# Small brushless motor for camera gimbals

**Who and why**
- A consumer camera-accessory brand needs one motor for each axis of its small gimbals. Play or jerks in an axis show in the footage.

**Volume and cost**
- 20,000 motors a year, at US$8 or less each ex works.

**Performance**
- Steadies a balanced 150 g camera, also at 3 g.
- 0.024 N m held continuously; 0.048 N m for 3 s.
- 1,200 rpm unloaded on 7.4 V.
- Turns endlessly both ways, with no free play along the shaft and no steps that can be felt.
- Survives a 50 N sideways knock on the shaft tip.
- Works in still, dry air up to 40 °C.

**Size and mass**
- At most 32 mm across and 24 mm from mounting face to cradle face, leads excluded.
- At most 45 g.

**Must fit**
- Bracket: 2 mm thick, 8.5 mm centre hole, four M3 × 6 screws in a cross (pairs 19 mm and 16 mm apart).
- Clamp cradle: grips a plain 3 mm shaft that passes through the bracket and reaches at least 14 mm beyond the mounting face.
- Screw cradle: sits on the turning end opposite, with four M2 screws on a 12 mm circle, entering up to 3 mm.
- Controller: three-phase, 7.4 to 12 V, 1 A for 3 s, 0.5 A continuous. It has its own motion sensor and sits on the bracket's arm; at least 25 mm of lead outside the body.

**Look and service**
- Both visible ends in the brand's bright metallic orange.
- Repair centres can change the bearings without rewinding or cutting.

**Maker**
- A turning and stamping shop that assembles by hand. Its lathes have no driven tools, and coils are wound at the assembly benches.

# The design

**What a 150 g camera asks**

1. **Load cases.** The continuous 0.024 N m holds a camera that is 16 mm out of balance (0.024 / (0.15 × 9.81)). At 3 g, the camera and a rotor of about 20 g push along the shaft with 0.17 × 9.81 × 3 = 5 N. The 50 N knock governs the shaft and bearings.

**Torque without gears**

2. **Direct drive.** A geared motor could be weaker, but the clearance between its teeth is play, and the controller would hunt across it. The magnets therefore turn the load one to one. Nothing electrical crosses the joint, so rotation is endless.

3. **Rotor outside.** Take an inner rotor at the full 32 mm. A 1 mm shell, 1.5 mm of back iron, 4.2 mm slots and 0.8 mm shoes leave an air gap at 8.5 mm radius. With the rotor outside, a 28 mm body has its gap at about 11.15 mm. At equal length and force per area, the inner rotor gives (8.5 / 11.15)² = 58% of the torque. The outer rotor also offers a closed turning face for the screw cradle.

4. **Diameters.** The body is 27.8 mm, skimmed from 28 mm bar. Going inward, a 0.9 mm steel ring, 1.7 mm magnets and a 0.3 mm air gap leave a 22 mm core.

5. **Twelve teeth, fourteen magnets.** Nine teeth and twelve magnets would cog at 36 places a turn. This pairing has 84, so each step is finer and weaker.

6. **Winding.** Each tooth has 60 turns of 0.2 mm copper, so a phase has 240.
   - Torque: on a 7.7 mm core I estimate 20 µWb a tooth. That would give 0.049 N m per ampere when cool, but only 0.045 with magnets at 80 °C, which are about 7% weaker. The core is therefore 8.4 mm long, for 21.8 µWb. 240 × 21.8 µWb × 0.966 = 5.05 mWb, and 1.5 × 7 pole pairs × 5.05 mWb gives 0.053 N m per ampere, or 0.049 when hot.
   - Heat: 6.08 m of wire is 3.33 Ω a phase. When hot, 0.024 N m takes 0.49 A, and the loss is 1.5 × 0.49² × 3.33 = 1.2 W. Some 3,000 mm² of surface at 12 W/m²K warms by 33 K, to 73 °C in 40 °C air. Warm copper has about a fifth more resistance, which brings that to about 80 °C, all that N42 magnets bear. The magnets are therefore N42H, which bear 120 °C.

**Holding the shaft without play**

7. **Bearings spread through the core.** One end must stay a turning face, so both bearings sit in a tube on the base. Side by side above the core, their centres would be 3.5 mm apart and the knock would load the front one with 50 × 21.5 / 3.5 = 307 N. With the rear one at the core's far end, the span is 12 mm and the loads are 125 N and 75 N. The front is a 693ZZ, pressed in; the rear is a 683ZZ that slides in its seat.

8. **Spring preload.** Selecting shims for each motor would remove play, but costs measuring time. A 0.7 mm wire spring in the tube pushes the rear outer ring instead: 3.7 N/mm × 2.2 mm = 8 N. I estimate 6.2 N at the worst tolerances, against the 5 N load. A harder push brings the brass shim to a stop after 0.3 mm, before the 0.5 mm running gap closes.

9. **Shaft.** Hardened 420 stainless. A flange bears on the rear inner ring; a washer and circlip bear on the front one. The knock bends the circlip groove, 2.8 mm across, with 50 × 15.8 = 790 N mm, which is 367 MPa nominal. Hardened 420 yields above 1,000 MPa.

**A core that is cheap to stack**

10. **Sheets.** At 1,200 rpm the flux alternates at only 7 × 20 = 140 Hz, so 0.35 mm electrical steel will do. The 8.4 mm stack takes 24 press strokes; 0.2 mm sheet would need 42. The cost aim decides this. Half-sheared pegs lock the sheets in the die, without glue. A 0.13 mm epoxy coat insulates the slots.

**Two orange ends**

11. **Base and cap in 6061-T6.** Die casting would save cutting, but the silicon in casting alloys dulls anodising. Both are therefore turned from bar. With no driven tools on the lathes, holes, notches and the lead window go to the mill.

12. **Rotor bell.** The ring is S355 steel, because it closes the magnetic path. It is pressed 0.04 mm tight on the cap's spigot, whose notches space the magnets. The shaft's seat is 0.02 mm tight in the cap's hub.

**Getting the leads out**

13. **Window in the wall.** A notch in the base's rim would open into the running gap. A 2 × 2 mm window leaves 3.5 mm of metal between the wires and that gap. Each phase is one wire from star point to tinned tip, which saves three joints. A flat on the tube turns the core so that the leads rise under their channel, where epoxy takes any pull.

**Making**
- Base, cap: turned, milled, tapped, anodised.
- Ring: turned from tube, coated black outside.
- Shaft: flange cold-headed; grooved soft, hardened, ground.
- Core sheets, shim, thrust washer: stamped.
- Spring: coiled from music wire. Sleeves: cut from PVC tube.
- Bought: bearings, magnets, DIN 471 circlip, wire, epoxies.

**Assembly and service**
1. Coat the stack, wind the three phases, sleeve the star point and varnish.
2. Press the front bearing into the base.
3. Feed the leads through the window while gluing the core on the tube, against its collar.
4. Fit the outer sleeve and pot the channel.
5. With the base face down, insert spring, shim and rear bearing.
6. Press the shaft into the cap up to its flange, then the ring on the cap. Bond in the magnets, alternating.
7. Insert the rotor, hold it against the spring, and fit washer and circlip.
8. For service, remove the circlip and draw the rotor out. The rear bearing, shim and spring come out; the front bearing, held by a press fit and retaining compound, is warmed and driven out by a pin passed through the tube.

**Check against the brief**
- 0.024 and 0.048 N m: to be tested. With hot magnets the estimate is 0.053 × 0.93 = 0.049 N m at 1 A and half of that at 0.5 A. That leaves only 2% in hand, and teeth and ring work near saturation.
- 1,200 rpm on 7.4 V: missed, by estimate, and still to be tested. (7.4 / √3) / (7 × 0.00505) = 121 rad/s, or 1,155 rpm before drag. A 7.7 mm core would reach 1,260 rpm but miss the torque when hot, so the brand must be asked: is 1,155 rpm fast enough?
- 150 g at 3 g, no free play: to be tested. I estimate at least 6.2 N of preload against 5 N; a sideways load can also take up the 0.01 mm of play that the rear bearing has in its seat and the shaft in both bearings.
- No felt steps: to be tested.
- Endless rotation: met.
- 50 N knock: to be tested. The shaft has nominal strength in hand, but its groove has sharp corners, and the bearings take 125 N and 75 N. The stress at those corners and the bearings' static ratings must be worked out first.
- 40 °C still air: missed unless the bracket carries heat away. The magnets have 40 K in hand, but an 80 °C case is too hot to touch. The bracket must be aluminium with another 3,000 mm² of free surface, which halves the 40 K rise and leaves about 60 °C. The brand must say whether its bracket can be so, and a test must show that this is safe to touch and doesn't overheat the controller on the bracket's arm. The model below doesn't have this bracket, which must be settled before the motor is released.
- Size: met, 27.8 mm across and 21.2 mm long.
- 45 g: to be weighed. The parts as drawn add up to about 44.2 g, which leaves barely 0.8 g.
- Bracket and both cradles: met. The shaft reaches 16 mm, and its circlip sweeps 7.2 mm in the 8.5 mm hole; bracket screws stop 1.2 mm short of the winding, and cradle screws 3 mm deep stop 0.8 mm short.
- Leads: met, about 29 mm outside the body.
- Orange ends: met. Bearing change: met at the rear; to be tested at the front, where the warming must stay below the 105 °C that the sleeves bear.
- US$8 at 20,000 a year: not costed. Parts, machining and the bench hours for winding and assembly must be added up before release. The thicker sheets, interlocks, unbroken phase wires and spring preload serve the cost aim.
- Weak spots: the running gap is open, so only the bearing shields keep dirt out. There is no temperature sensor, so a blocked motor relies on the controller's current limit. The two bearing seats are bored from opposite ends, so their alignment depends on the second chucking.

design.py (build123d, millimetres) builds the pieces and their assembly, and ends with product, the parts list, where each made piece names the folder of its shop programs. Its other words: bodies: what moves as one, the first standing still; joins: how the copies of a body hold; joints: a tree, each at 0 in the pose drawn; flexible: thin and springy; springs: their two ends; cables: drawn only; order: each copy with the way it comes from, and how far; show: about six seconds of the product at work; stands: false if it is held, hung or bolted down; mounted: what a wall, door or bench holds; in_place: wound, tied or threaded where it sits; yearly: how many are made in a year; spec: the ratings, loads, sizes and flows of such a product; drives: what moves each axis; tools: tool points with their payload.

FILE: design.py
"""Brushless gimbal motor of the 2208 class: an outrunner with 12 teeth and 14 poles, wound in star."""
from functools import cache
from math import atan2, cos, degrees, hypot, radians, sin, tan

from build123d import *


# Outside, from the floor up
BODY_D = 27.8
CAP_H = 2.5
RING_H = 11.7
RUNNING_GAP = 0.5
BASE_H = 6.5
SHAFT_D, SHAFT_OUT = 3.0, 16.0
EDGE, SMALL_EDGE = 0.3, 0.15  # chamfers and lead-ins
FACE_Z = CAP_H + RING_H + RUNNING_GAP + BASE_H  # the mounting face
SHAFT_L = FACE_Z + SHAFT_OUT
JOURNAL_D = SHAFT_D - 0.01  # ground, to slide through both bearings

# Mounting face: the 16 / 19 mm M3 cross of 22xx motor mounts. The holes open over the winding, 5.2 under the face:
# screws may enter 4 at most (M3 x 6 through a bracket of 2)
MOUNT_X, MOUNT_Y = 19.0, 16.0
MOUNT_THREAD, MOUNT_PITCH, MOUNT_SINK_D = 3.0, 0.5, 3.7
MOUNT_HOLES = [(MOUNT_X / 2, 0), (0, MOUNT_Y / 2), (-MOUNT_X / 2, 0), (0, -MOUNT_Y / 2)]
PLATE_T = 3.3

# Way out for the leads
EXIT_ANGLE = -45.0
WINDOW_W, WINDOW_H = 2.0, 2.0
WINDOW_DEPTH = 2.0  # its middle, under the mounting face
WINDOW_R = 0.5  # the cutter's corners
CHANNEL_FROM = 8.0  # radius at which the channel under the plate starts
CHANNEL_DEPTH = WINDOW_DEPTH - WINDOW_H / 2

# Bearings: the front one is pressed against its shoulder, and the rear one floats on a spring
FRONT_D, FRONT_W = 8.0, 4.0  # 693ZZ
REAR_D, REAR_W = 7.0, 3.0  # 683ZZ
INNER_RING_D, RIM_W = 4.3, 0.4
SHIELD_DROP, SHIELD_T, SHIELD_PLAY = 0.3, 0.15, 0.05
BALLS, BALL_SHARE, BALL_PLAY = 6, 0.3, 0.02  # a ball's share of outside less bore

# Stator core
TEETH = 12
SHEETS, SHEET_T = 24, 0.35
CORE_D, CORE_HUB_D, CORE_BORE = 22.0, 12.0, 9.0
CORE_Z, CORE_H = 5.7, SHEETS * SHEET_T
STEM_W, SLOT_OPENING = 1.6, 1.3
SHOE_AT = 10.2  # underside of a tooth's shoe, from the axis
SLOT_R = 0.2
INDEX_NOTCH_D = 0.8  # marks the first tooth, and keys the stack on the winding arbor
INTERLOCKS, INTERLOCK_CIRCLE = 4, 11.0  # half-sheared pegs, each pressed into the next sheet's pit
INTERLOCK_D, INTERLOCK_H, INTERLOCK_PRESS = 0.8, 0.2, 0.02
EPOXY = 0.13  # the insulating coat between iron and wire
TOOTH_STEP = 360 / TEETH
FIRST_TOOTH = EXIT_ANGLE - TOOTH_STEP / 2

# Inside of the base
SKIRT_BORE = 25.8
CORE_PLAY = 0.07  # room for glue in the core's punched bore
TUBE_D, TUBE_BORE = CORE_BORE - CORE_PLAY, 5.0
TUBE_DEPTH = FACE_Z - CORE_Z
FLAT_AT, FLAT_ANGLE = 4.2, 90.0  # a flat on the tube and in the core's bore turns the leads toward the window
COLLAR_D, COLLAR_DEPTH = 10.2, TUBE_DEPTH - CORE_H  # the core's stop
RELIEF_D, RELIEF_W = 8.3, 0.6
BEARING_FIT = 0.01
FRONT_SEAT, REAR_SEAT = FRONT_D - BEARING_FIT, REAR_D + BEARING_FIT

# A spring in the tube pushes the rear bearing's outer ring toward the shaft's flange, and so preloads both bearings.
# 3.7 N/mm over 2.2 gives 8 N; tolerances of 0.3 change that by 1.1 N, and the payload and rotor pull with 5 N at 3 g
SPRING_D, SPRING_WIRE, SPRING_COILS = 6.2, 0.7, 4
SPRING_FREE, SPRING_FITTED = 8.2, 6.0
SHIM_D, SHIM_BORE, SHIM_T = 6.9, 5.0, 0.3  # between spring and outer ring
REAR_FLOAT = 0.3  # a harder pull brings the shim to a stop before the running gap closes
REAR_SEAT_L = REAR_W + SHIM_T + REAR_FLOAT
POCKET_D, POCKET_L = SPRING_D + 0.2, REAR_W + SHIM_T + SPRING_FITTED  # from the tube's end

# Winding: 60 turns a tooth, 6.7 ohms between two leads
WIRE_D, WIRE_PITCH = 0.2, 0.23  # bare, and over the enamel
LAYERS = [(0, 16), (16, 1), (1, 16), (16, 3)]  # first and last place of each layer, in wires from the tooth's root
TAIL_H = 0.2  # both ends of a coil, above the stack
WINDING_ORDER = "AabBCcaABbcC"  # a capital is wound clockwise as seen from its shoe, a small letter the other way
PHASES = {"A": (0, 1, 6, 7), "B": (2, 3, 8, 9), "C": (11, 10, 5, 4)}  # teeth, from the lead to the star point
CROSSOVER_R = 6.0  # laid against the coils' roots and varnished there, 0.8 clear of the collar and 2 of the plate
CROSSOVER_Z = {"A": 15.05, "B": 15.3, "C": 15.55}
HOP_Z, STAR_TAIL_Z = 14.8, 15.8  # between two neighbouring coils; from the last coils to the star point
STRAND_ANGLE = {"A": 0, "B": 120, "C": 240}  # each wire's place in a sleeve

# Thrust washer, and the circlip DIN 471 3 x 0.4 with its groove
WASHER_D, WASHER_BORE, WASHER_T = 4.2, 3.1, 0.3
CLIP_T, CLIP_BACK, CLIP_ENDS = 0.4, 0.8, 0.5  # thickness; width opposite the gap and beside the lugs
CLIP_ANGLE = 75.0
LUG_L, LUG_W, LUG_HOLE, LUG_GAP = 1.9, 1.6, 1.0, 0.4  # behind the shaft
GROOVE_D, GROOVE_W = 2.8, 0.5
GROOVE_TOP = FACE_Z + WASHER_T + CLIP_T

# Inside of the rotor
POLES, AIR_GAP = 14, 0.3
RING_BORE = 26.0
MAGNET_L, MAGNET_W, MAGNET_GLUE = 8.7, 4.0, 0.02
MAGNET_Z = CAP_H + RING_H - MAGNET_L
WEB_T = 2.0
SPIGOT_D, SPIGOT_BORE = RING_BORE + 0.04, 23.8  # pressed into the ring
COMB_H, COMB_W = 0.8, MAGNET_W + 0.1  # notches that space the magnets
FLANGE_D, FLANGE_T = 4.8, 0.8  # on the shaft: the hub is pressed up to one face, and the rear inner ring bears on the other
HUB_D, HUB_H = 8.0, CORE_Z - FLANGE_T
HUB_BORE = SHAFT_D  # reamed H7
SEAT_D = HUB_BORE + 0.02  # ground; pressed into the hub, it holds 0.4 N m at its loosest and hot
LEAD_IN_L, LEAD_IN_ANGLE = 0.5, 15.0
M2, M2_PITCH = 2.0, 0.4
LOAD_CIRCLE, LOAD_HOLES, LOAD_ANGLE = 12.0, 4, 45.0  # M2 holes for the camera's cradle; screws may enter 3

# Sleeves
SLEEVE_D, SLEEVE_BORE, SLEEVE_L = 1.3, 0.7, 5.5
SLEEVE_RISE = 20.0
SLEEVE_INSIDE = 2.8  # its length behind the middle of the wall
STAR_TOOTH, STAR_FROM = 7, 7.1  # the second sleeve covers the star point, and lies on that tooth's coil
POT_FROM, POT_L, POT_DROP = 9.3, 2.6, 0.9  # epoxy in the channel takes the pull on the leads

# Free leads from the sleeve on: the enamelled length, then the tinned tip
FREE_LEADS = {
    "A": ([(12.7, -12.0, 19.9), (14.5, -13.0, 19.7), (16.0, -13.9, 18.9), (19.0, -15.4, 17.3), (21.3, -16.8, 15.7), (23.5, -18.9, 14.2)],
          [(25.3, -22.3, 11.7), (26.9, -25.0, 10.0), (27.9, -28.3, 8.5)]),
    "B": ([(12.7, -11.8, 20.1), (14.4, -12.9, 20.0), (16.0, -13.8, 19.3), (18.9, -15.5, 17.6), (21.2, -17.1, 15.7), (23.2, -20.0, 13.3)],
          [(24.7, -22.6, 11.3), (25.5, -25.0, 9.6), (27.1, -29.2, 7.7)]),
    "C": ([(12.6, -12.0, 20.3), (14.4, -12.9, 20.3), (16.0, -13.8, 19.7), (18.8, -15.6, 18.0), (20.9, -17.9, 15.9), (22.9, -20.6, 13.9)],
          [(24.3, -24.4, 11.3), (24.8, -26.7, 9.7), (25.4, -29.0, 8.3)]),
}

SLEEVE_IN_WINDOW = Pos((BODY_D + SKIRT_BORE) / 4, 0, -WINDOW_DEPTH) * Rot(Y=90 - SLEEVE_RISE) * Pos(Z=-SLEEVE_INSIDE)
ON_FLOOR = (Align.CENTER, Align.CENTER, Align.MIN)
OUTWARD = (Align.MIN, Align.CENTER)


def polar(radius, angle, z):
    return (radius * cos(radians(angle)), radius * sin(radians(angle)), z)


def radial_plane(angle, radius, z):
    """A plane that faces outward at that angle."""
    return Plane(polar(radius, angle, z), x_dir=polar(1, angle + 90, 0), z_dir=polar(1, angle, 0))


def turned(*outline):
    """Half section of a round piece, from its (diameter, height) corners."""
    with BuildSketch(Plane.XZ) as section:
        with BuildLine():
            Polyline([(d / 2, z) for d, z in outline], close=True)
        make_face()
    return section.sketch


def annulus(outside, bore):
    with BuildSketch() as ring:
        Circle(outside / 2)
        Circle(bore / 2, mode=Mode.SUBTRACT)
    return ring.sketch


def rims(part, *circles):
    """The round edges about z that have these (diameter, height)."""
    return [edge for edge in part.edges().filter_by(GeomType.CIRCLE) for d, z in circles
            if abs(2 * edge.radius - d) < 1e-4 and (edge.arc_center - Vector(0, 0, z)).length < 1e-4]


def make_base():
    """Mounting plate, skirt and bearing tube in one; the origin is the middle of the mounting face."""
    with BuildPart() as base:
        revolve(turned((FRONT_SEAT, 0), (BODY_D, 0), (BODY_D, -BASE_H), (SKIRT_BORE, -BASE_H), (SKIRT_BORE, -PLATE_T),
                       (COLLAR_D, -PLATE_T), (COLLAR_D, -COLLAR_DEPTH), (RELIEF_D, -COLLAR_DEPTH),
                       (RELIEF_D, -COLLAR_DEPTH - RELIEF_W), (TUBE_D, -COLLAR_DEPTH - RELIEF_W), (TUBE_D, -TUBE_DEPTH),
                       (REAR_SEAT, -TUBE_DEPTH), (REAR_SEAT, REAR_SEAT_L - TUBE_DEPTH), (POCKET_D, REAR_SEAT_L - TUBE_DEPTH),
                       (POCKET_D, POCKET_L - TUBE_DEPTH), (TUBE_BORE, POCKET_L - TUBE_DEPTH),
                       (TUBE_BORE, -FRONT_W), (FRONT_SEAT, -FRONT_W)), Axis.Z)
        chamfer(rims(base, (BODY_D, 0), (COLLAR_D, -COLLAR_DEPTH), (TUBE_D, -TUBE_DEPTH), (REAR_SEAT, -TUBE_DEPTH)), EDGE)
        chamfer(rims(base, (FRONT_SEAT, 0), (BODY_D, -BASE_H)), SMALL_EDGE)
        # The core's flat runs out into the relief
        with BuildSketch(Plane.XY.offset(-TUBE_DEPTH)):
            with PolarLocations(FLAT_AT, 1, start_angle=FLAT_ANGLE):
                Rectangle(TUBE_D / 2, TUBE_D, align=OUTWARD)
        extrude(amount=CORE_H - RELIEF_W / 2, mode=Mode.SUBTRACT)
        with Locations(*MOUNT_HOLES):
            CounterSinkHole(MOUNT_THREAD / 2, MOUNT_SINK_D / 2, PLATE_T, counter_sink_angle=90)
        # Channel under the plate and window in the wall, for the leads and their sleeve
        with BuildSketch(Plane.XY.offset(-PLATE_T)):
            with Locations(polar((SKIRT_BORE / 2 + CHANNEL_FROM) / 2, EXIT_ANGLE, 0)):
                SlotOverall(SKIRT_BORE / 2 - CHANNEL_FROM, WINDOW_W, rotation=EXIT_ANGLE)
        extrude(amount=PLATE_T - CHANNEL_DEPTH, mode=Mode.SUBTRACT)
        with BuildSketch(radial_plane(EXIT_ANGLE, BODY_D / 2, -WINDOW_DEPTH)):
            RectangleRounded(WINDOW_W, WINDOW_H, WINDOW_R)
        extrude(amount=-(BODY_D - SKIRT_BORE + WINDOW_W) / 2, mode=Mode.SUBTRACT)
    return base.part


def make_end_cap():
    """Floor of the rotor's bell, with the shaft's hub and the ring's spigot; the origin is the middle of its outer face."""
    top = MAGNET_Z + COMB_H
    with BuildPart() as cap:
        revolve(turned((HUB_BORE, 0), (BODY_D, 0), (BODY_D, CAP_H), (SPIGOT_D, CAP_H), (SPIGOT_D, top), (SPIGOT_BORE, top),
                       (SPIGOT_BORE, WEB_T), (HUB_D, WEB_T), (HUB_D, HUB_H), (HUB_BORE, HUB_H)), Axis.Z)
        chamfer(rims(cap, (BODY_D, 0), (SPIGOT_D, top), (HUB_BORE, 0), (HUB_BORE, HUB_H)), EDGE)
        # A notch for each magnet
        with BuildSketch(Plane.XY.offset(MAGNET_Z)):
            with PolarLocations(SPIGOT_BORE / 2, POLES):
                Rectangle(COMB_W, COMB_W)
        extrude(amount=COMB_H, mode=Mode.SUBTRACT)
        with BuildSketch():
            with PolarLocations(LOAD_CIRCLE / 2, LOAD_HOLES, start_angle=LOAD_ANGLE):
                Circle(M2 / 2)
        extrude(amount=WEB_T, mode=Mode.SUBTRACT)
    return cap.part


def make_rotor_ring():
    """Steel return path for the magnets."""
    with BuildPart() as ring:
        extrude(annulus(BODY_D, RING_BORE), amount=RING_H)
        chamfer(rims(ring, (RING_BORE, 0)), EDGE)
        chamfer(rims(ring, (BODY_D, RING_H)), SMALL_EDGE)
    return ring.part


def make_shaft():
    """Press seat for the hub, flange, and ground journal with the circlip's groove."""
    with BuildPart() as shaft:
        revolve(turned((0, 0), (SEAT_D - 2 * LEAD_IN_L * tan(radians(LEAD_IN_ANGLE)), 0), (SEAT_D, LEAD_IN_L), (SEAT_D, HUB_H),
                       (FLANGE_D, HUB_H), (FLANGE_D, CORE_Z), (JOURNAL_D, CORE_Z), (JOURNAL_D, SHAFT_L), (0, SHAFT_L)), Axis.Z)
        chamfer(rims(shaft, (FLANGE_D, CORE_Z), (JOURNAL_D, SHAFT_L)), EDGE)
        # A grinding relief on each side of the flange, and the circlip's groove
        for top in (HUB_H, CORE_Z + GROOVE_W, GROOVE_TOP):
            extrude(Pos(Z=top) * annulus(2 * SHAFT_D, GROOVE_D), amount=-GROOVE_W, mode=Mode.SUBTRACT)
    return shaft.part


@cache
def teeth_outline(coat=0.0):
    """Shoes, stems and hub, with a coat of that thickness in the slots."""
    shoe, stem, hub = SHOE_AT - coat, STEM_W + 2 * coat, CORE_HUB_D / 2 + coat
    with BuildSketch() as outline:
        Circle(CORE_D / 2)
        RegularPolygon(shoe, TEETH, major_radius=False, rotation=TOOTH_STEP / 2, mode=Mode.SUBTRACT)
        with PolarLocations(shoe, TEETH, start_angle=TOOTH_STEP / 2):
            Rectangle(CORE_D / 2 - shoe, SLOT_OPENING - 2 * coat, align=OUTWARD, mode=Mode.SUBTRACT)
        with PolarLocations(0, TEETH):
            Rectangle(shoe, stem, align=OUTWARD)
        Circle(hub)
        fillet([v for v in outline.vertices() for r in (hub, hypot(shoe, stem / 2)) if abs(hypot(v.X, v.Y) - r) < 1e-4], SLOT_R - coat)
    return outline.sketch


def core_bore():
    """The bore with its flat and its index notch."""
    with BuildSketch() as bore:
        Circle(CORE_BORE / 2)
        with PolarLocations(FLAT_AT + CORE_PLAY / 2, 1, start_angle=FLAT_ANGLE - FIRST_TOOTH):
            Rectangle(CORE_BORE / 2, CORE_BORE, align=OUTWARD, mode=Mode.SUBTRACT)
        with Locations((CORE_BORE / 2, 0)):
            Circle(INDEX_NOTCH_D / 2)
    return bore.sketch


INTERLOCK_PLACES = [polar(INTERLOCK_CIRCLE / 2, TOOTH_STEP + k * 360 / INTERLOCKS, 0) for k in range(INTERLOCKS)]


def make_lamination():
    """A sheet with pits below and pegs above, at the roots of four teeth."""
    with BuildPart() as lamination:
        extrude(teeth_outline(), amount=SHEET_T)
        extrude(core_bore(), amount=SHEET_T, mode=Mode.SUBTRACT)
        with Locations(*INTERLOCK_PLACES):
            Cylinder(INTERLOCK_D / 2, INTERLOCK_H, align=ON_FLOOR, mode=Mode.SUBTRACT)
            with Locations((0, 0, SHEET_T)):
                Cylinder((INTERLOCK_D + INTERLOCK_PRESS) / 2, INTERLOCK_H, align=ON_FLOOR)
    return lamination.part


def make_end_lamination():
    """The sheet at the collar is pierced for the last pegs, so that the stack ends flat and parts from the next in the die."""
    with BuildPart() as lamination:
        extrude(teeth_outline(), amount=SHEET_T)
        extrude(core_bore(), amount=SHEET_T, mode=Mode.SUBTRACT)
        with Locations(*INTERLOCK_PLACES):
            Cylinder(INTERLOCK_D / 2, SHEET_T, align=ON_FLOOR, mode=Mode.SUBTRACT)
    return lamination.part


def make_core_coat():
    """Epoxy in the stack's slots and on its ends; bore, collar seat and shoe faces stay bare. The origin is the middle of the core."""
    with BuildPart() as coat:
        extrude(teeth_outline(EPOXY), amount=CORE_H / 2 + EPOXY, both=True)
        extrude(teeth_outline(), amount=CORE_H / 2, both=True, mode=Mode.SUBTRACT)
        Cylinder(COLLAR_D / 2, 2 * CORE_H, mode=Mode.SUBTRACT)
    return coat.part


def wire_x(place):
    """The middle of a turn, along the tooth."""
    return SHOE_AT - EPOXY - (LAYERS[0][1] - place + 0.5) * WIRE_PITCH


def wire_y(layer):
    """The middle of a layer, from the middle of the tooth."""
    return STEM_W / 2 + EPOXY + (layer + 0.5) * WIRE_PITCH


COIL_START = (wire_x(LAYERS[0][0]), wire_y(0), CORE_H / 2 + TAIL_H)
COIL_FINISH = (wire_x(LAYERS[-1][1]), -wire_y(len(LAYERS) - 1), CORE_H / 2 + TAIL_H)


@cache
def make_coil():
    """One tooth's wire, turn by turn; the origin is the middle of the core, and the tooth lies along x."""
    legs = [COIL_START[:2]]  # where the wire runs down one slot and up the other
    for layer, (first, last) in enumerate(LAYERS):
        step = 1 if last > first else -1
        for place in range(first, last, step):
            legs += [(wire_x(place), -wire_y(layer)), (wire_x(place + step), wire_y(layer))]
    legs.append(COIL_FINISH[:2])
    with BuildPart() as coil:
        with BuildLine() as path:
            point = COIL_START
            for k, (leg, following) in enumerate(zip(legs, legs[1:])):
                way = 1 if k % 2 else -1
                Line(point, (*leg, way * CORE_H / 2))
                point = (*following, way * CORE_H / 2)
                TangentArc((*leg, way * CORE_H / 2), point, tangent=(0, 0, way))
            Line(point, COIL_FINISH)
        with BuildSketch(Plane(COIL_START)):
            Circle(WIRE_D / 2)
        sweep(path=path.wire())
    return coil.part


def make_reversed_coil():
    """The same turns, wound the other way round the tooth."""
    with BuildPart() as coil:
        mirror(make_coil(), about=Plane.XZ)
    return coil.part


def make_magnet():
    """Arc segment, magnetised through its thickness with north toward the teeth; the origin is on the rotor's axis."""
    with BuildPart() as magnet:
        with BuildSketch():
            Circle(RING_BORE / 2 - MAGNET_GLUE)
            Circle(CORE_D / 2 + AIR_GAP, mode=Mode.SUBTRACT)
            Rectangle(RING_BORE, MAGNET_W, align=OUTWARD, mode=Mode.INTERSECT)
        extrude(amount=MAGNET_L)
    return magnet.part


def make_reversed_magnet():
    """The same segment with south toward the teeth."""
    return make_magnet()


def make_shim():
    with BuildPart() as shim:
        extrude(annulus(SHIM_D, SHIM_BORE), amount=SHIM_T)
    return shim.part


def make_thrust_washer():
    with BuildPart() as washer:
        extrude(annulus(WASHER_D, WASHER_BORE), amount=WASHER_T)
    return washer.part


def make_preload_spring():
    """The room that its coils take as fitted."""
    with BuildPart() as spring:
        extrude(annulus(SPRING_D, SPRING_D - 2 * SPRING_WIRE), amount=SPRING_FITTED)
    return spring.part


def make_circlip():
    """As it sits in its groove; the lugs point to +x."""
    eye = (GROOVE_D / 2 + LUG_L - LUG_W / 2, (LUG_GAP + LUG_W) / 2)
    with BuildPart() as clip:
        with BuildSketch():
            with Locations(((CLIP_ENDS - CLIP_BACK) / 2, 0)):
                Circle((GROOVE_D + CLIP_BACK + CLIP_ENDS) / 2)
            Rectangle(GROOVE_D / 2 + LUG_L, 2 * LUG_W + LUG_GAP, align=OUTWARD)
            Rectangle(2 * SHAFT_D, LUG_GAP, align=OUTWARD, mode=Mode.SUBTRACT)
            fillet(vertices().group_by(Axis.X)[-1], LUG_HOLE / 2)
            Circle(GROOVE_D / 2, mode=Mode.SUBTRACT)
            with Locations(eye, (eye[0], -eye[1])):
                Circle(LUG_HOLE / 2, mode=Mode.SUBTRACT)
        extrude(amount=CLIP_T)
    return clip.part


def ball_track(outside):
    """Radius of the balls' circle, and of a ball."""
    return (outside + SHAFT_D) / 4, BALL_SHARE * (outside - SHAFT_D) / 2


def make_inner_ring(outside, width):
    track, ball = ball_track(outside)
    with BuildPart() as ring:
        extrude(annulus(INNER_RING_D, SHAFT_D), amount=width)
        with Locations((0, 0, width / 2)):
            Torus(track, ball + BALL_PLAY, mode=Mode.SUBTRACT)
    return ring.part


def make_outer_ring(outside, width):
    """Outer ring with its two shields, each held by a rolled bead."""
    track, ball = ball_track(outside)
    with BuildPart() as ring:
        extrude(annulus(outside, INNER_RING_D + 2 * SHIELD_PLAY), amount=width)
        chamfer(rims(ring, (outside, 0), (outside, width)), SMALL_EDGE)
        with BuildSketch(Plane.XY, Plane.XY.offset(width)):
            Circle(outside / 2 - RIM_W)
        extrude(amount=SHIELD_DROP, both=True, mode=Mode.SUBTRACT)
        with Locations((0, 0, SHIELD_DROP), (0, 0, width - SHIELD_DROP)):
            Torus(outside / 2 - RIM_W - SHIELD_DROP, SHIELD_T)
        with Locations((0, 0, width / 2)):
            Cylinder(track + ball / 2, width - 2 * (SHIELD_DROP + 2 * SHIELD_T), mode=Mode.SUBTRACT)
            with PolarLocations(track, BALLS):  # the balls are drawn as one with this ring
                Sphere(ball, rotation=(0, 0, 90))
    return ring.part


def make_lead_potting():
    """Epoxy round the leads and the sleeve's inner end; the origin is the middle of the mounting face, the channel lies along x."""
    with BuildPart() as potting:
        with Locations((POT_FROM, 0, -CHANNEL_DEPTH)):
            Box(POT_L, WINDOW_W, PLATE_T - CHANNEL_DEPTH + POT_DROP, align=(Align.MIN, Align.CENTER, Align.MAX))
        fillet(potting.edges().group_by(Axis.Z)[0], POT_DROP / 3)
        with Locations(SLEEVE_IN_WINDOW):
            Cylinder(SLEEVE_D / 2, SLEEVE_L, align=ON_FLOOR, mode=Mode.SUBTRACT)
            Cylinder(1.25 * WIRE_PITCH, SLEEVE_L, mode=Mode.SUBTRACT)
    return potting.part


def make_sleeve():
    with BuildPart() as sleeve:
        extrude(annulus(SLEEVE_D, SLEEVE_BORE), amount=SLEEVE_L)
    return sleeve.part


def tooth_place(tooth):
    return Location((0, 0, CORE_Z + CORE_H / 2), FIRST_TOOTH + tooth * TOOTH_STEP)


FORWARD_TEETH = [tooth for tooth in range(TEETH) if WINDING_ORDER[tooth].isupper()]
REVERSED_TEETH = [tooth for tooth in range(TEETH) if WINDING_ORDER[tooth].islower()]
SPRING_Z = CORE_Z + REAR_W + SHIM_T
BASE_EXIT = Location((0, 0, FACE_Z), EXIT_ANGLE)
EXIT_PLACE = BASE_EXIT * SLEEVE_IN_WINDOW
STAR_PLACE = tooth_place(STAR_TOOTH) * Pos(STAR_FROM, 0, CORE_H / 2 + wire_y(len(LAYERS) - 1) + SLEEVE_D / 2) * Rot(Y=90)


def at(place, x, y, z):
    return tuple((place * Pos(x, y, z)).position)


def coil_ends(tooth):
    """Where the wire starts and finishes that tooth's coil."""
    hand = 1 if tooth in FORWARD_TEETH else -1
    return [at(tooth_place(tooth), x, hand * y, z) for x, y, z in (COIL_START, COIL_FINISH)]


def angle_of(point):
    return degrees(atan2(point[1], point[0]))


def round_the_tube(start, end, z):
    """Points from start to end, the short way round the coils' roots at height z."""
    turn = (angle_of(end) - angle_of(start) + 180) % 360 - 180
    steps = round(3 * abs(turn) / TOOTH_STEP)
    return [polar(CROSSOVER_R, angle_of(start) + turn * k / steps, z) for k in range(1, steps)]


def over(end, z):
    """Where a wire that leaves a coil bends over toward height z."""
    return polar(hypot(*COIL_START[:2]), angle_of(end), z - WIRE_PITCH)


def crossover(start, end, z):
    """From one coil's finish to the next one's start."""
    return [start, over(start, z), *round_the_tube(start, end, z), over(end, z), end]


def wire(points, finish="copper"):
    return {"d": WIRE_PITCH, "finish": finish, "through": [["stator", [round(v, 2) for v in point]] for point in points]}


def phase_wires(phase):
    """Tinned tip, lead, a hop, the crossover to the opposite pair of coils, a hop, and the tail to the star point."""
    (in_1, out_1), (in_2, out_2), (in_3, out_3), (in_4, out_4) = [coil_ends(tooth) for tooth in PHASES[phase]]
    z = CROSSOVER_Z[phase]
    free, tip = FREE_LEADS[phase]
    x, y, _ = polar(0.7 * WIRE_PITCH, STRAND_ANGLE[phase], 0)
    sleeved = [at(EXIT_PLACE, x, y, along) for along in (-SLEEVE_L / 2, -SLEEVE_D, 0, SLEEVE_L / 2, SLEEVE_L)]
    star = [at(STAR_PLACE, x, y, along) for along in (-SLEEVE_BORE / 2, SLEEVE_BORE, SLEEVE_L / 2)] + [at(STAR_PLACE, 0, 0, SLEEVE_L - SLEEVE_D)]
    rise = polar(hypot(*COIL_FINISH[:2]), angle_of(sleeved[0]), (z + sleeved[0][2]) / 2)  # up between two coils
    return [wire(tip, "tin"),
            wire([in_1, over(in_1, z), *round_the_tube(in_1, rise, z), rise, *sleeved, *free, tip[0]]),
            wire(crossover(out_1, in_2, HOP_Z)),
            wire(crossover(out_2, in_3, z)),
            wire(crossover(out_3, in_4, HOP_Z)),
            wire([out_4, over(out_4, STAR_TAIL_Z), *round_the_tube(out_4, star[0], STAR_TAIL_Z), *star])]


if __name__ == "__main__":
    lamination, coil, magnet = make_lamination(), make_coil(), make_magnet()
    reversed_coil, reversed_magnet, sleeve = make_reversed_coil(), make_reversed_magnet(), make_sleeve()
    assembly = Compound(children=[
        Location((0, 0, FACE_Z)) * make_base(),  # Base-1
        *[Location((0, 0, CORE_Z + k * SHEET_T), FIRST_TOOTH) * lamination for k in range(SHEETS - 1)],  # Lamination
        Location((0, 0, CORE_Z + CORE_H - SHEET_T), FIRST_TOOTH) * make_end_lamination(),  # End lamination-1
        tooth_place(0) * make_core_coat(),  # Core coat-1
        *[tooth_place(tooth) * coil for tooth in FORWARD_TEETH],  # Coil
        *[tooth_place(tooth) * reversed_coil for tooth in REVERSED_TEETH],  # Reversed coil
        EXIT_PLACE * sleeve,  # Sleeve-1
        STAR_PLACE * sleeve,  # Sleeve-2
        BASE_EXIT * make_lead_potting(),  # Lead potting-1
        Location((0, 0, FACE_Z - FRONT_W)) * make_outer_ring(FRONT_D, FRONT_W),  # Front bearing outer ring-1
        Location((0, 0, FACE_Z - FRONT_W)) * make_inner_ring(FRONT_D, FRONT_W),  # Front bearing inner ring-1
        Location((0, 0, CORE_Z)) * make_outer_ring(REAR_D, REAR_W),  # Rear bearing outer ring-1
        Location((0, 0, CORE_Z)) * make_inner_ring(REAR_D, REAR_W),  # Rear bearing inner ring-1
        Location((0, 0, 0)) * make_end_cap(),  # End cap-1
        Location((0, 0, 0)) * make_shaft(),  # Shaft-1
        Location((0, 0, CAP_H)) * make_rotor_ring(),  # Rotor ring-1
        *[Location((0, 0, MAGNET_Z), k * 360 / POLES) * magnet for k in range(0, POLES, 2)],  # Magnet
        *[Location((0, 0, MAGNET_Z), k * 360 / POLES) * reversed_magnet for k in range(1, POLES, 2)],  # Reversed magnet
        Location((0, 0, SPRING_Z)) * make_preload_spring(),  # Preload spring-1
        Location((0, 0, CORE_Z + REAR_W)) * make_shim(),  # Shim-1
        Location((0, 0, FACE_Z)) * make_thrust_washer(),  # Thrust washer-1
        Location((0, 0, FACE_Z + WASHER_T), CLIP_ANGLE) * make_circlip(),  # Circlip-1
    ])


def copies(name, count):
    return [f"{name}-{k + 1}" for k in range(count)]


LAMINATIONS = [*copies("Lamination", SHEETS - 1), "End lamination-1"]
COILS = dict(zip(FORWARD_TEETH + REVERSED_TEETH, copies("Coil", TEETH // 2) + copies("Reversed coil", TEETH // 2)))  # by tooth
NORTH_MAGNETS, SOUTH_MAGNETS = copies("Magnet", POLES // 2), copies("Reversed magnet", POLES // 2)
UP, DOWN = [0, 0, 1], [0, 0, -1]
ORANGE = "#cf5420 anodised aluminium"
FRONT_BEARING = "ball bearing 693ZZ 3 x 8 x 4"
MAGNET = "NdFeB N42H arc magnet 8.7 x 4 x 1.7, nickel plated, magnetised through its thickness"
MAGNET_WIRE = "enamelled copper wire 0.2, grade 1, class 155, IEC 60317-20"

product = {
    "name": "Brushless gimbal motor 2208",
    "yearly": 20000,
    "pieces": {
        "Base": {"folder": "base", "material": "aluminium 6061-T6", "finish": ORANGE},
        "End cap": {"folder": "end_cap", "material": "aluminium 6061-T6", "finish": ORANGE},
        "Rotor ring": {"folder": "rotor_ring", "material": "structural steel S355", "finish": "black paint"},
        "Shaft": {"folder": "shaft", "material": "stainless steel 420", "finish": "stainless steel"},
        "Lamination": {"folder": "lamination", "material": "electrical steel M270-35A", "finish": "steel"},
        "End lamination": {"folder": "end_lamination", "material": "electrical steel M270-35A", "finish": "steel"},
        # Bought as a powder; it takes this shape on the finished stack
        "Core coat": {"bought": "insulating epoxy coating powder, class 155", "material": "epoxy resin", "finish": "#4f7a45 plastic", "grams": 0.3},
        # Bought on the spool and wound on the teeth by a flyer; drawn without its enamel
        "Coil": {"bought": f"{MAGNET_WIRE}, 1.52 m laid clockwise", "material": "copper", "finish": "copper", "grams": 0.43, "flexible": True},
        "Reversed coil": {"bought": f"{MAGNET_WIRE}, 1.52 m laid anticlockwise", "material": "copper", "finish": "copper", "grams": 0.43, "flexible": True},
        "Preload spring": {"folder": "preload_spring", "material": "spring steel", "finish": "steel"},
        "Shim": {"folder": "shim", "material": "brass C260", "finish": "brass"},
        "Thrust washer": {"folder": "thrust_washer", "material": "steel DC01", "finish": "blackened steel"},
        "Sleeve": {"folder": "sleeve", "material": "PVC", "finish": "#d8403c rubber"},  # soft insulating sleeving for 105 C, to which epoxy sticks
        # Bought as a liquid; it takes this shape in the channel
        "Lead potting": {"bought": "epoxy adhesive", "material": "epoxy resin", "finish": "black plastic", "grams": 0.02},
        "Magnet": {"bought": f"{MAGNET}, north inside, end marked", "material": "NdFeB", "finish": "nickel", "grams": 0.44},
        "Reversed magnet": {"bought": f"{MAGNET}, south inside", "material": "NdFeB", "finish": "nickel", "grams": 0.44},
        "Front bearing outer ring": {"bought": FRONT_BEARING, "material": "bearing steel 100Cr6", "finish": "steel", "grams": 0.6},
        "Front bearing inner ring": {"bought": FRONT_BEARING, "material": "bearing steel 100Cr6", "finish": "steel", "grams": 0.2},
        "Rear bearing outer ring": {"bought": "BEARING 683"},
        "Rear bearing inner ring": {"bought": "BEARING 683"},
        "Circlip": {"bought": "circlip DIN 471 3 x 0.4", "material": "spring steel", "finish": "blackened steel", "grams": 0.02, "flexible": True},
    },
    "bodies": {
        "stator": ["Base-1"],
        "rotor": ["End cap-1", "Shaft-1", "Rotor ring-1", *NORTH_MAGNETS, *SOUTH_MAGNETS, "Thrust washer-1", "Circlip-1",
                  "Front bearing inner ring-1", "Rear bearing inner ring-1"],
    },
    "joins": [
        # These three press fits also take retaining compound
        ["Front bearing outer ring-1", "Base-1", "press"],
        ["Shaft-1", "End cap-1", "press"],
        ["Rotor ring-1", "End cap-1", "press"],
        *[[a, b, "press"] for a, b in zip(LAMINATIONS, LAMINATIONS[1:])],  # interlocked by the die's blanking stroke
        *[[sheet, "Base-1", "glue"] for sheet in LAMINATIONS[1:-2]],  # all that lie between the tube's chamfer and its relief
        *[["Core coat-1", sheet, "glue"] for sheet in (LAMINATIONS[0], LAMINATIONS[-1])],  # fused on
        *[[coil, "Core coat-1", "glue"] for coil in COILS.values()],  # impregnating varnish, which also fixes the crossovers
        ["Lead potting-1", "Base-1", "glue"],
        ["Sleeve-1", "Lead potting-1", "glue"],
        ["Sleeve-2", COILS[STAR_TOOTH], "glue"],
        *[[magnet, "Rotor ring-1", "glue"] for magnet in NORTH_MAGNETS + SOUTH_MAGNETS],
        ["Circlip-1", "Shaft-1", "snap"],
    ],
    "joints": [{"name": "rotor", "type": "hinge", "on": "stator", "moves": "rotor", "at": [0, 0, FACE_Z], "axis": UP}],
    "springs": [{"copy": "Preload spring-1", "from": ["stator", [0, 0, SPRING_Z]], "to": ["stator", [0, 0, SPRING_Z + SPRING_FITTED]]}],
    # Direct drive, 0.049 N m an ampere when hot and 156 rpm a volt: rated at 0.5 A, peak at 1 A, 1155 rpm unloaded on 7.4 V.
    "drives": [{"joint": "rotor", "by": ["Coil-1", "Magnet-1"], "rated": 0.024, "peak": 0.048, "speed": 6930, "brake": False}],
    "tools": [{"on": "Shaft-1", "at": [0, 0, SHAFT_L], "payload_kg": 0.15}],  # a camera, balanced about the axis
    # Supply: the gimbal controller's three-phase bridge, 7.4 to 12 V; disabling it stops the motor. It gives 1 A for 3 s at most,
    # Phase A: lead, teeth 1, 2, 7, 8. Phase B: lead, teeth 3, 4, 9, 10. Phase C: lead, teeth 12, 11, 6, 5.
    # The three tails are soldered together in the inner sleeve. The motor has no brake, encoder or board.
    # Each phase is one unbroken enamelled wire from its tinned tip to the star point; it is drawn in lengths
    "cables": [cable for phase in PHASES for cable in phase_wires(phase)],
    "order": [
        {"put": ["Base-1"]},
        {"put": ["Front bearing outer ring-1", "Front bearing inner ring-1"], "from": UP, "travel": 8},
        {"group": "stack", "steps": [  # the die builds it, one sheet a stroke
            {"put": LAMINATIONS[:1]},
            *[{"put": [sheet], "from": UP, "travel": 5} for sheet in LAMINATIONS[1:]]]},
        {"group": "wound core", "steps": [
            {"put": ["@stack"]},
            {"put": ["Core coat-1"], "in_place": "poured"},  # powder fused on the hot, masked stack
            # Phase by phase, on an arbor whose collar of 11.8 keeps the crossovers at the coils' roots
            *[{"put": [COILS[tooth]], "in_place": "wound"} for teeth in PHASES.values() for tooth in teeth],
            {"put": ["Sleeve-2"], "from": UP, "travel": 5}]},  # then the winding is varnished and baked
        # The leads, twisted into one strand, go through the window first, and are drawn out as the core slides home on its flat
        {"put": ["@wound core"], "from": DOWN, "travel": 15},
        {"put": ["Sleeve-1"], "from": polar(cos(radians(SLEEVE_RISE)), EXIT_ANGLE, sin(radians(SLEEVE_RISE))), "travel": 8},
        {"put": ["Lead potting-1"], "in_place": "poured"},  # by a needle between core and skirt
        {"put": ["Preload spring-1"], "from": DOWN, "travel": 12},  # with the base face down
        {"put": ["Shim-1"], "from": DOWN, "travel": 8},
        {"put": ["Rear bearing outer ring-1", "Rear bearing inner ring-1"], "from": DOWN, "travel": 8},  # it enters its seat before the spring bears
        {"group": "bell", "steps": [
            {"put": ["End cap-1"]},
            {"put": ["Shaft-1"], "from": UP, "travel": 10},  # short end first, pressed on its flange until that meets the hub
            {"put": ["Rotor ring-1"], "from": UP, "travel": 40},
            {"put": NORTH_MAGNETS, "from": UP, "travel": 35},  # into every second notch
            {"put": SOUTH_MAGNETS, "from": UP, "travel": 35}]},
        {"put": ["@bell"], "from": DOWN, "travel": 40},  # held home against the spring until the circlip is in
        {"put": ["Thrust washer-1"], "from": UP, "travel": 20},
        {"put": ["Circlip-1"], "from": UP, "travel": 20},
    ],
    "show": [{"move": {"rotor": 60}, "seconds": 1}, {"move": {"rotor": -60}, "seconds": 1.5},
             {"move": {"rotor": 720}, "seconds": 3.5, "steady": True}],
    "stands": False,  # it is screwed to a bracket by its base
    "mounted": ["Base-1"],
    "spec": {
        "grams": 44,
        "size": [BODY_D, BODY_D, SHAFT_L],  # without the leads
        "volts": 12, "watts": 1.2,  # holding the rated torque
        "mates": [["Base-1", "M3"], ["End cap-1", "M2"]],
        "loads": [{"joint": "rotor", "newton_metres": 0.048},
                  {"on": "Shaft-1", "newtons": 5, "way": [1, 0, 0], "at": [0, 0, SHAFT_L]},  # the payload at 3 g
                  {"on": "Shaft-1", "newtons": 50, "way": [0, 1, 0], "at": [0, 0, SHAFT_L]}],  # a knock on the tip
    },
}
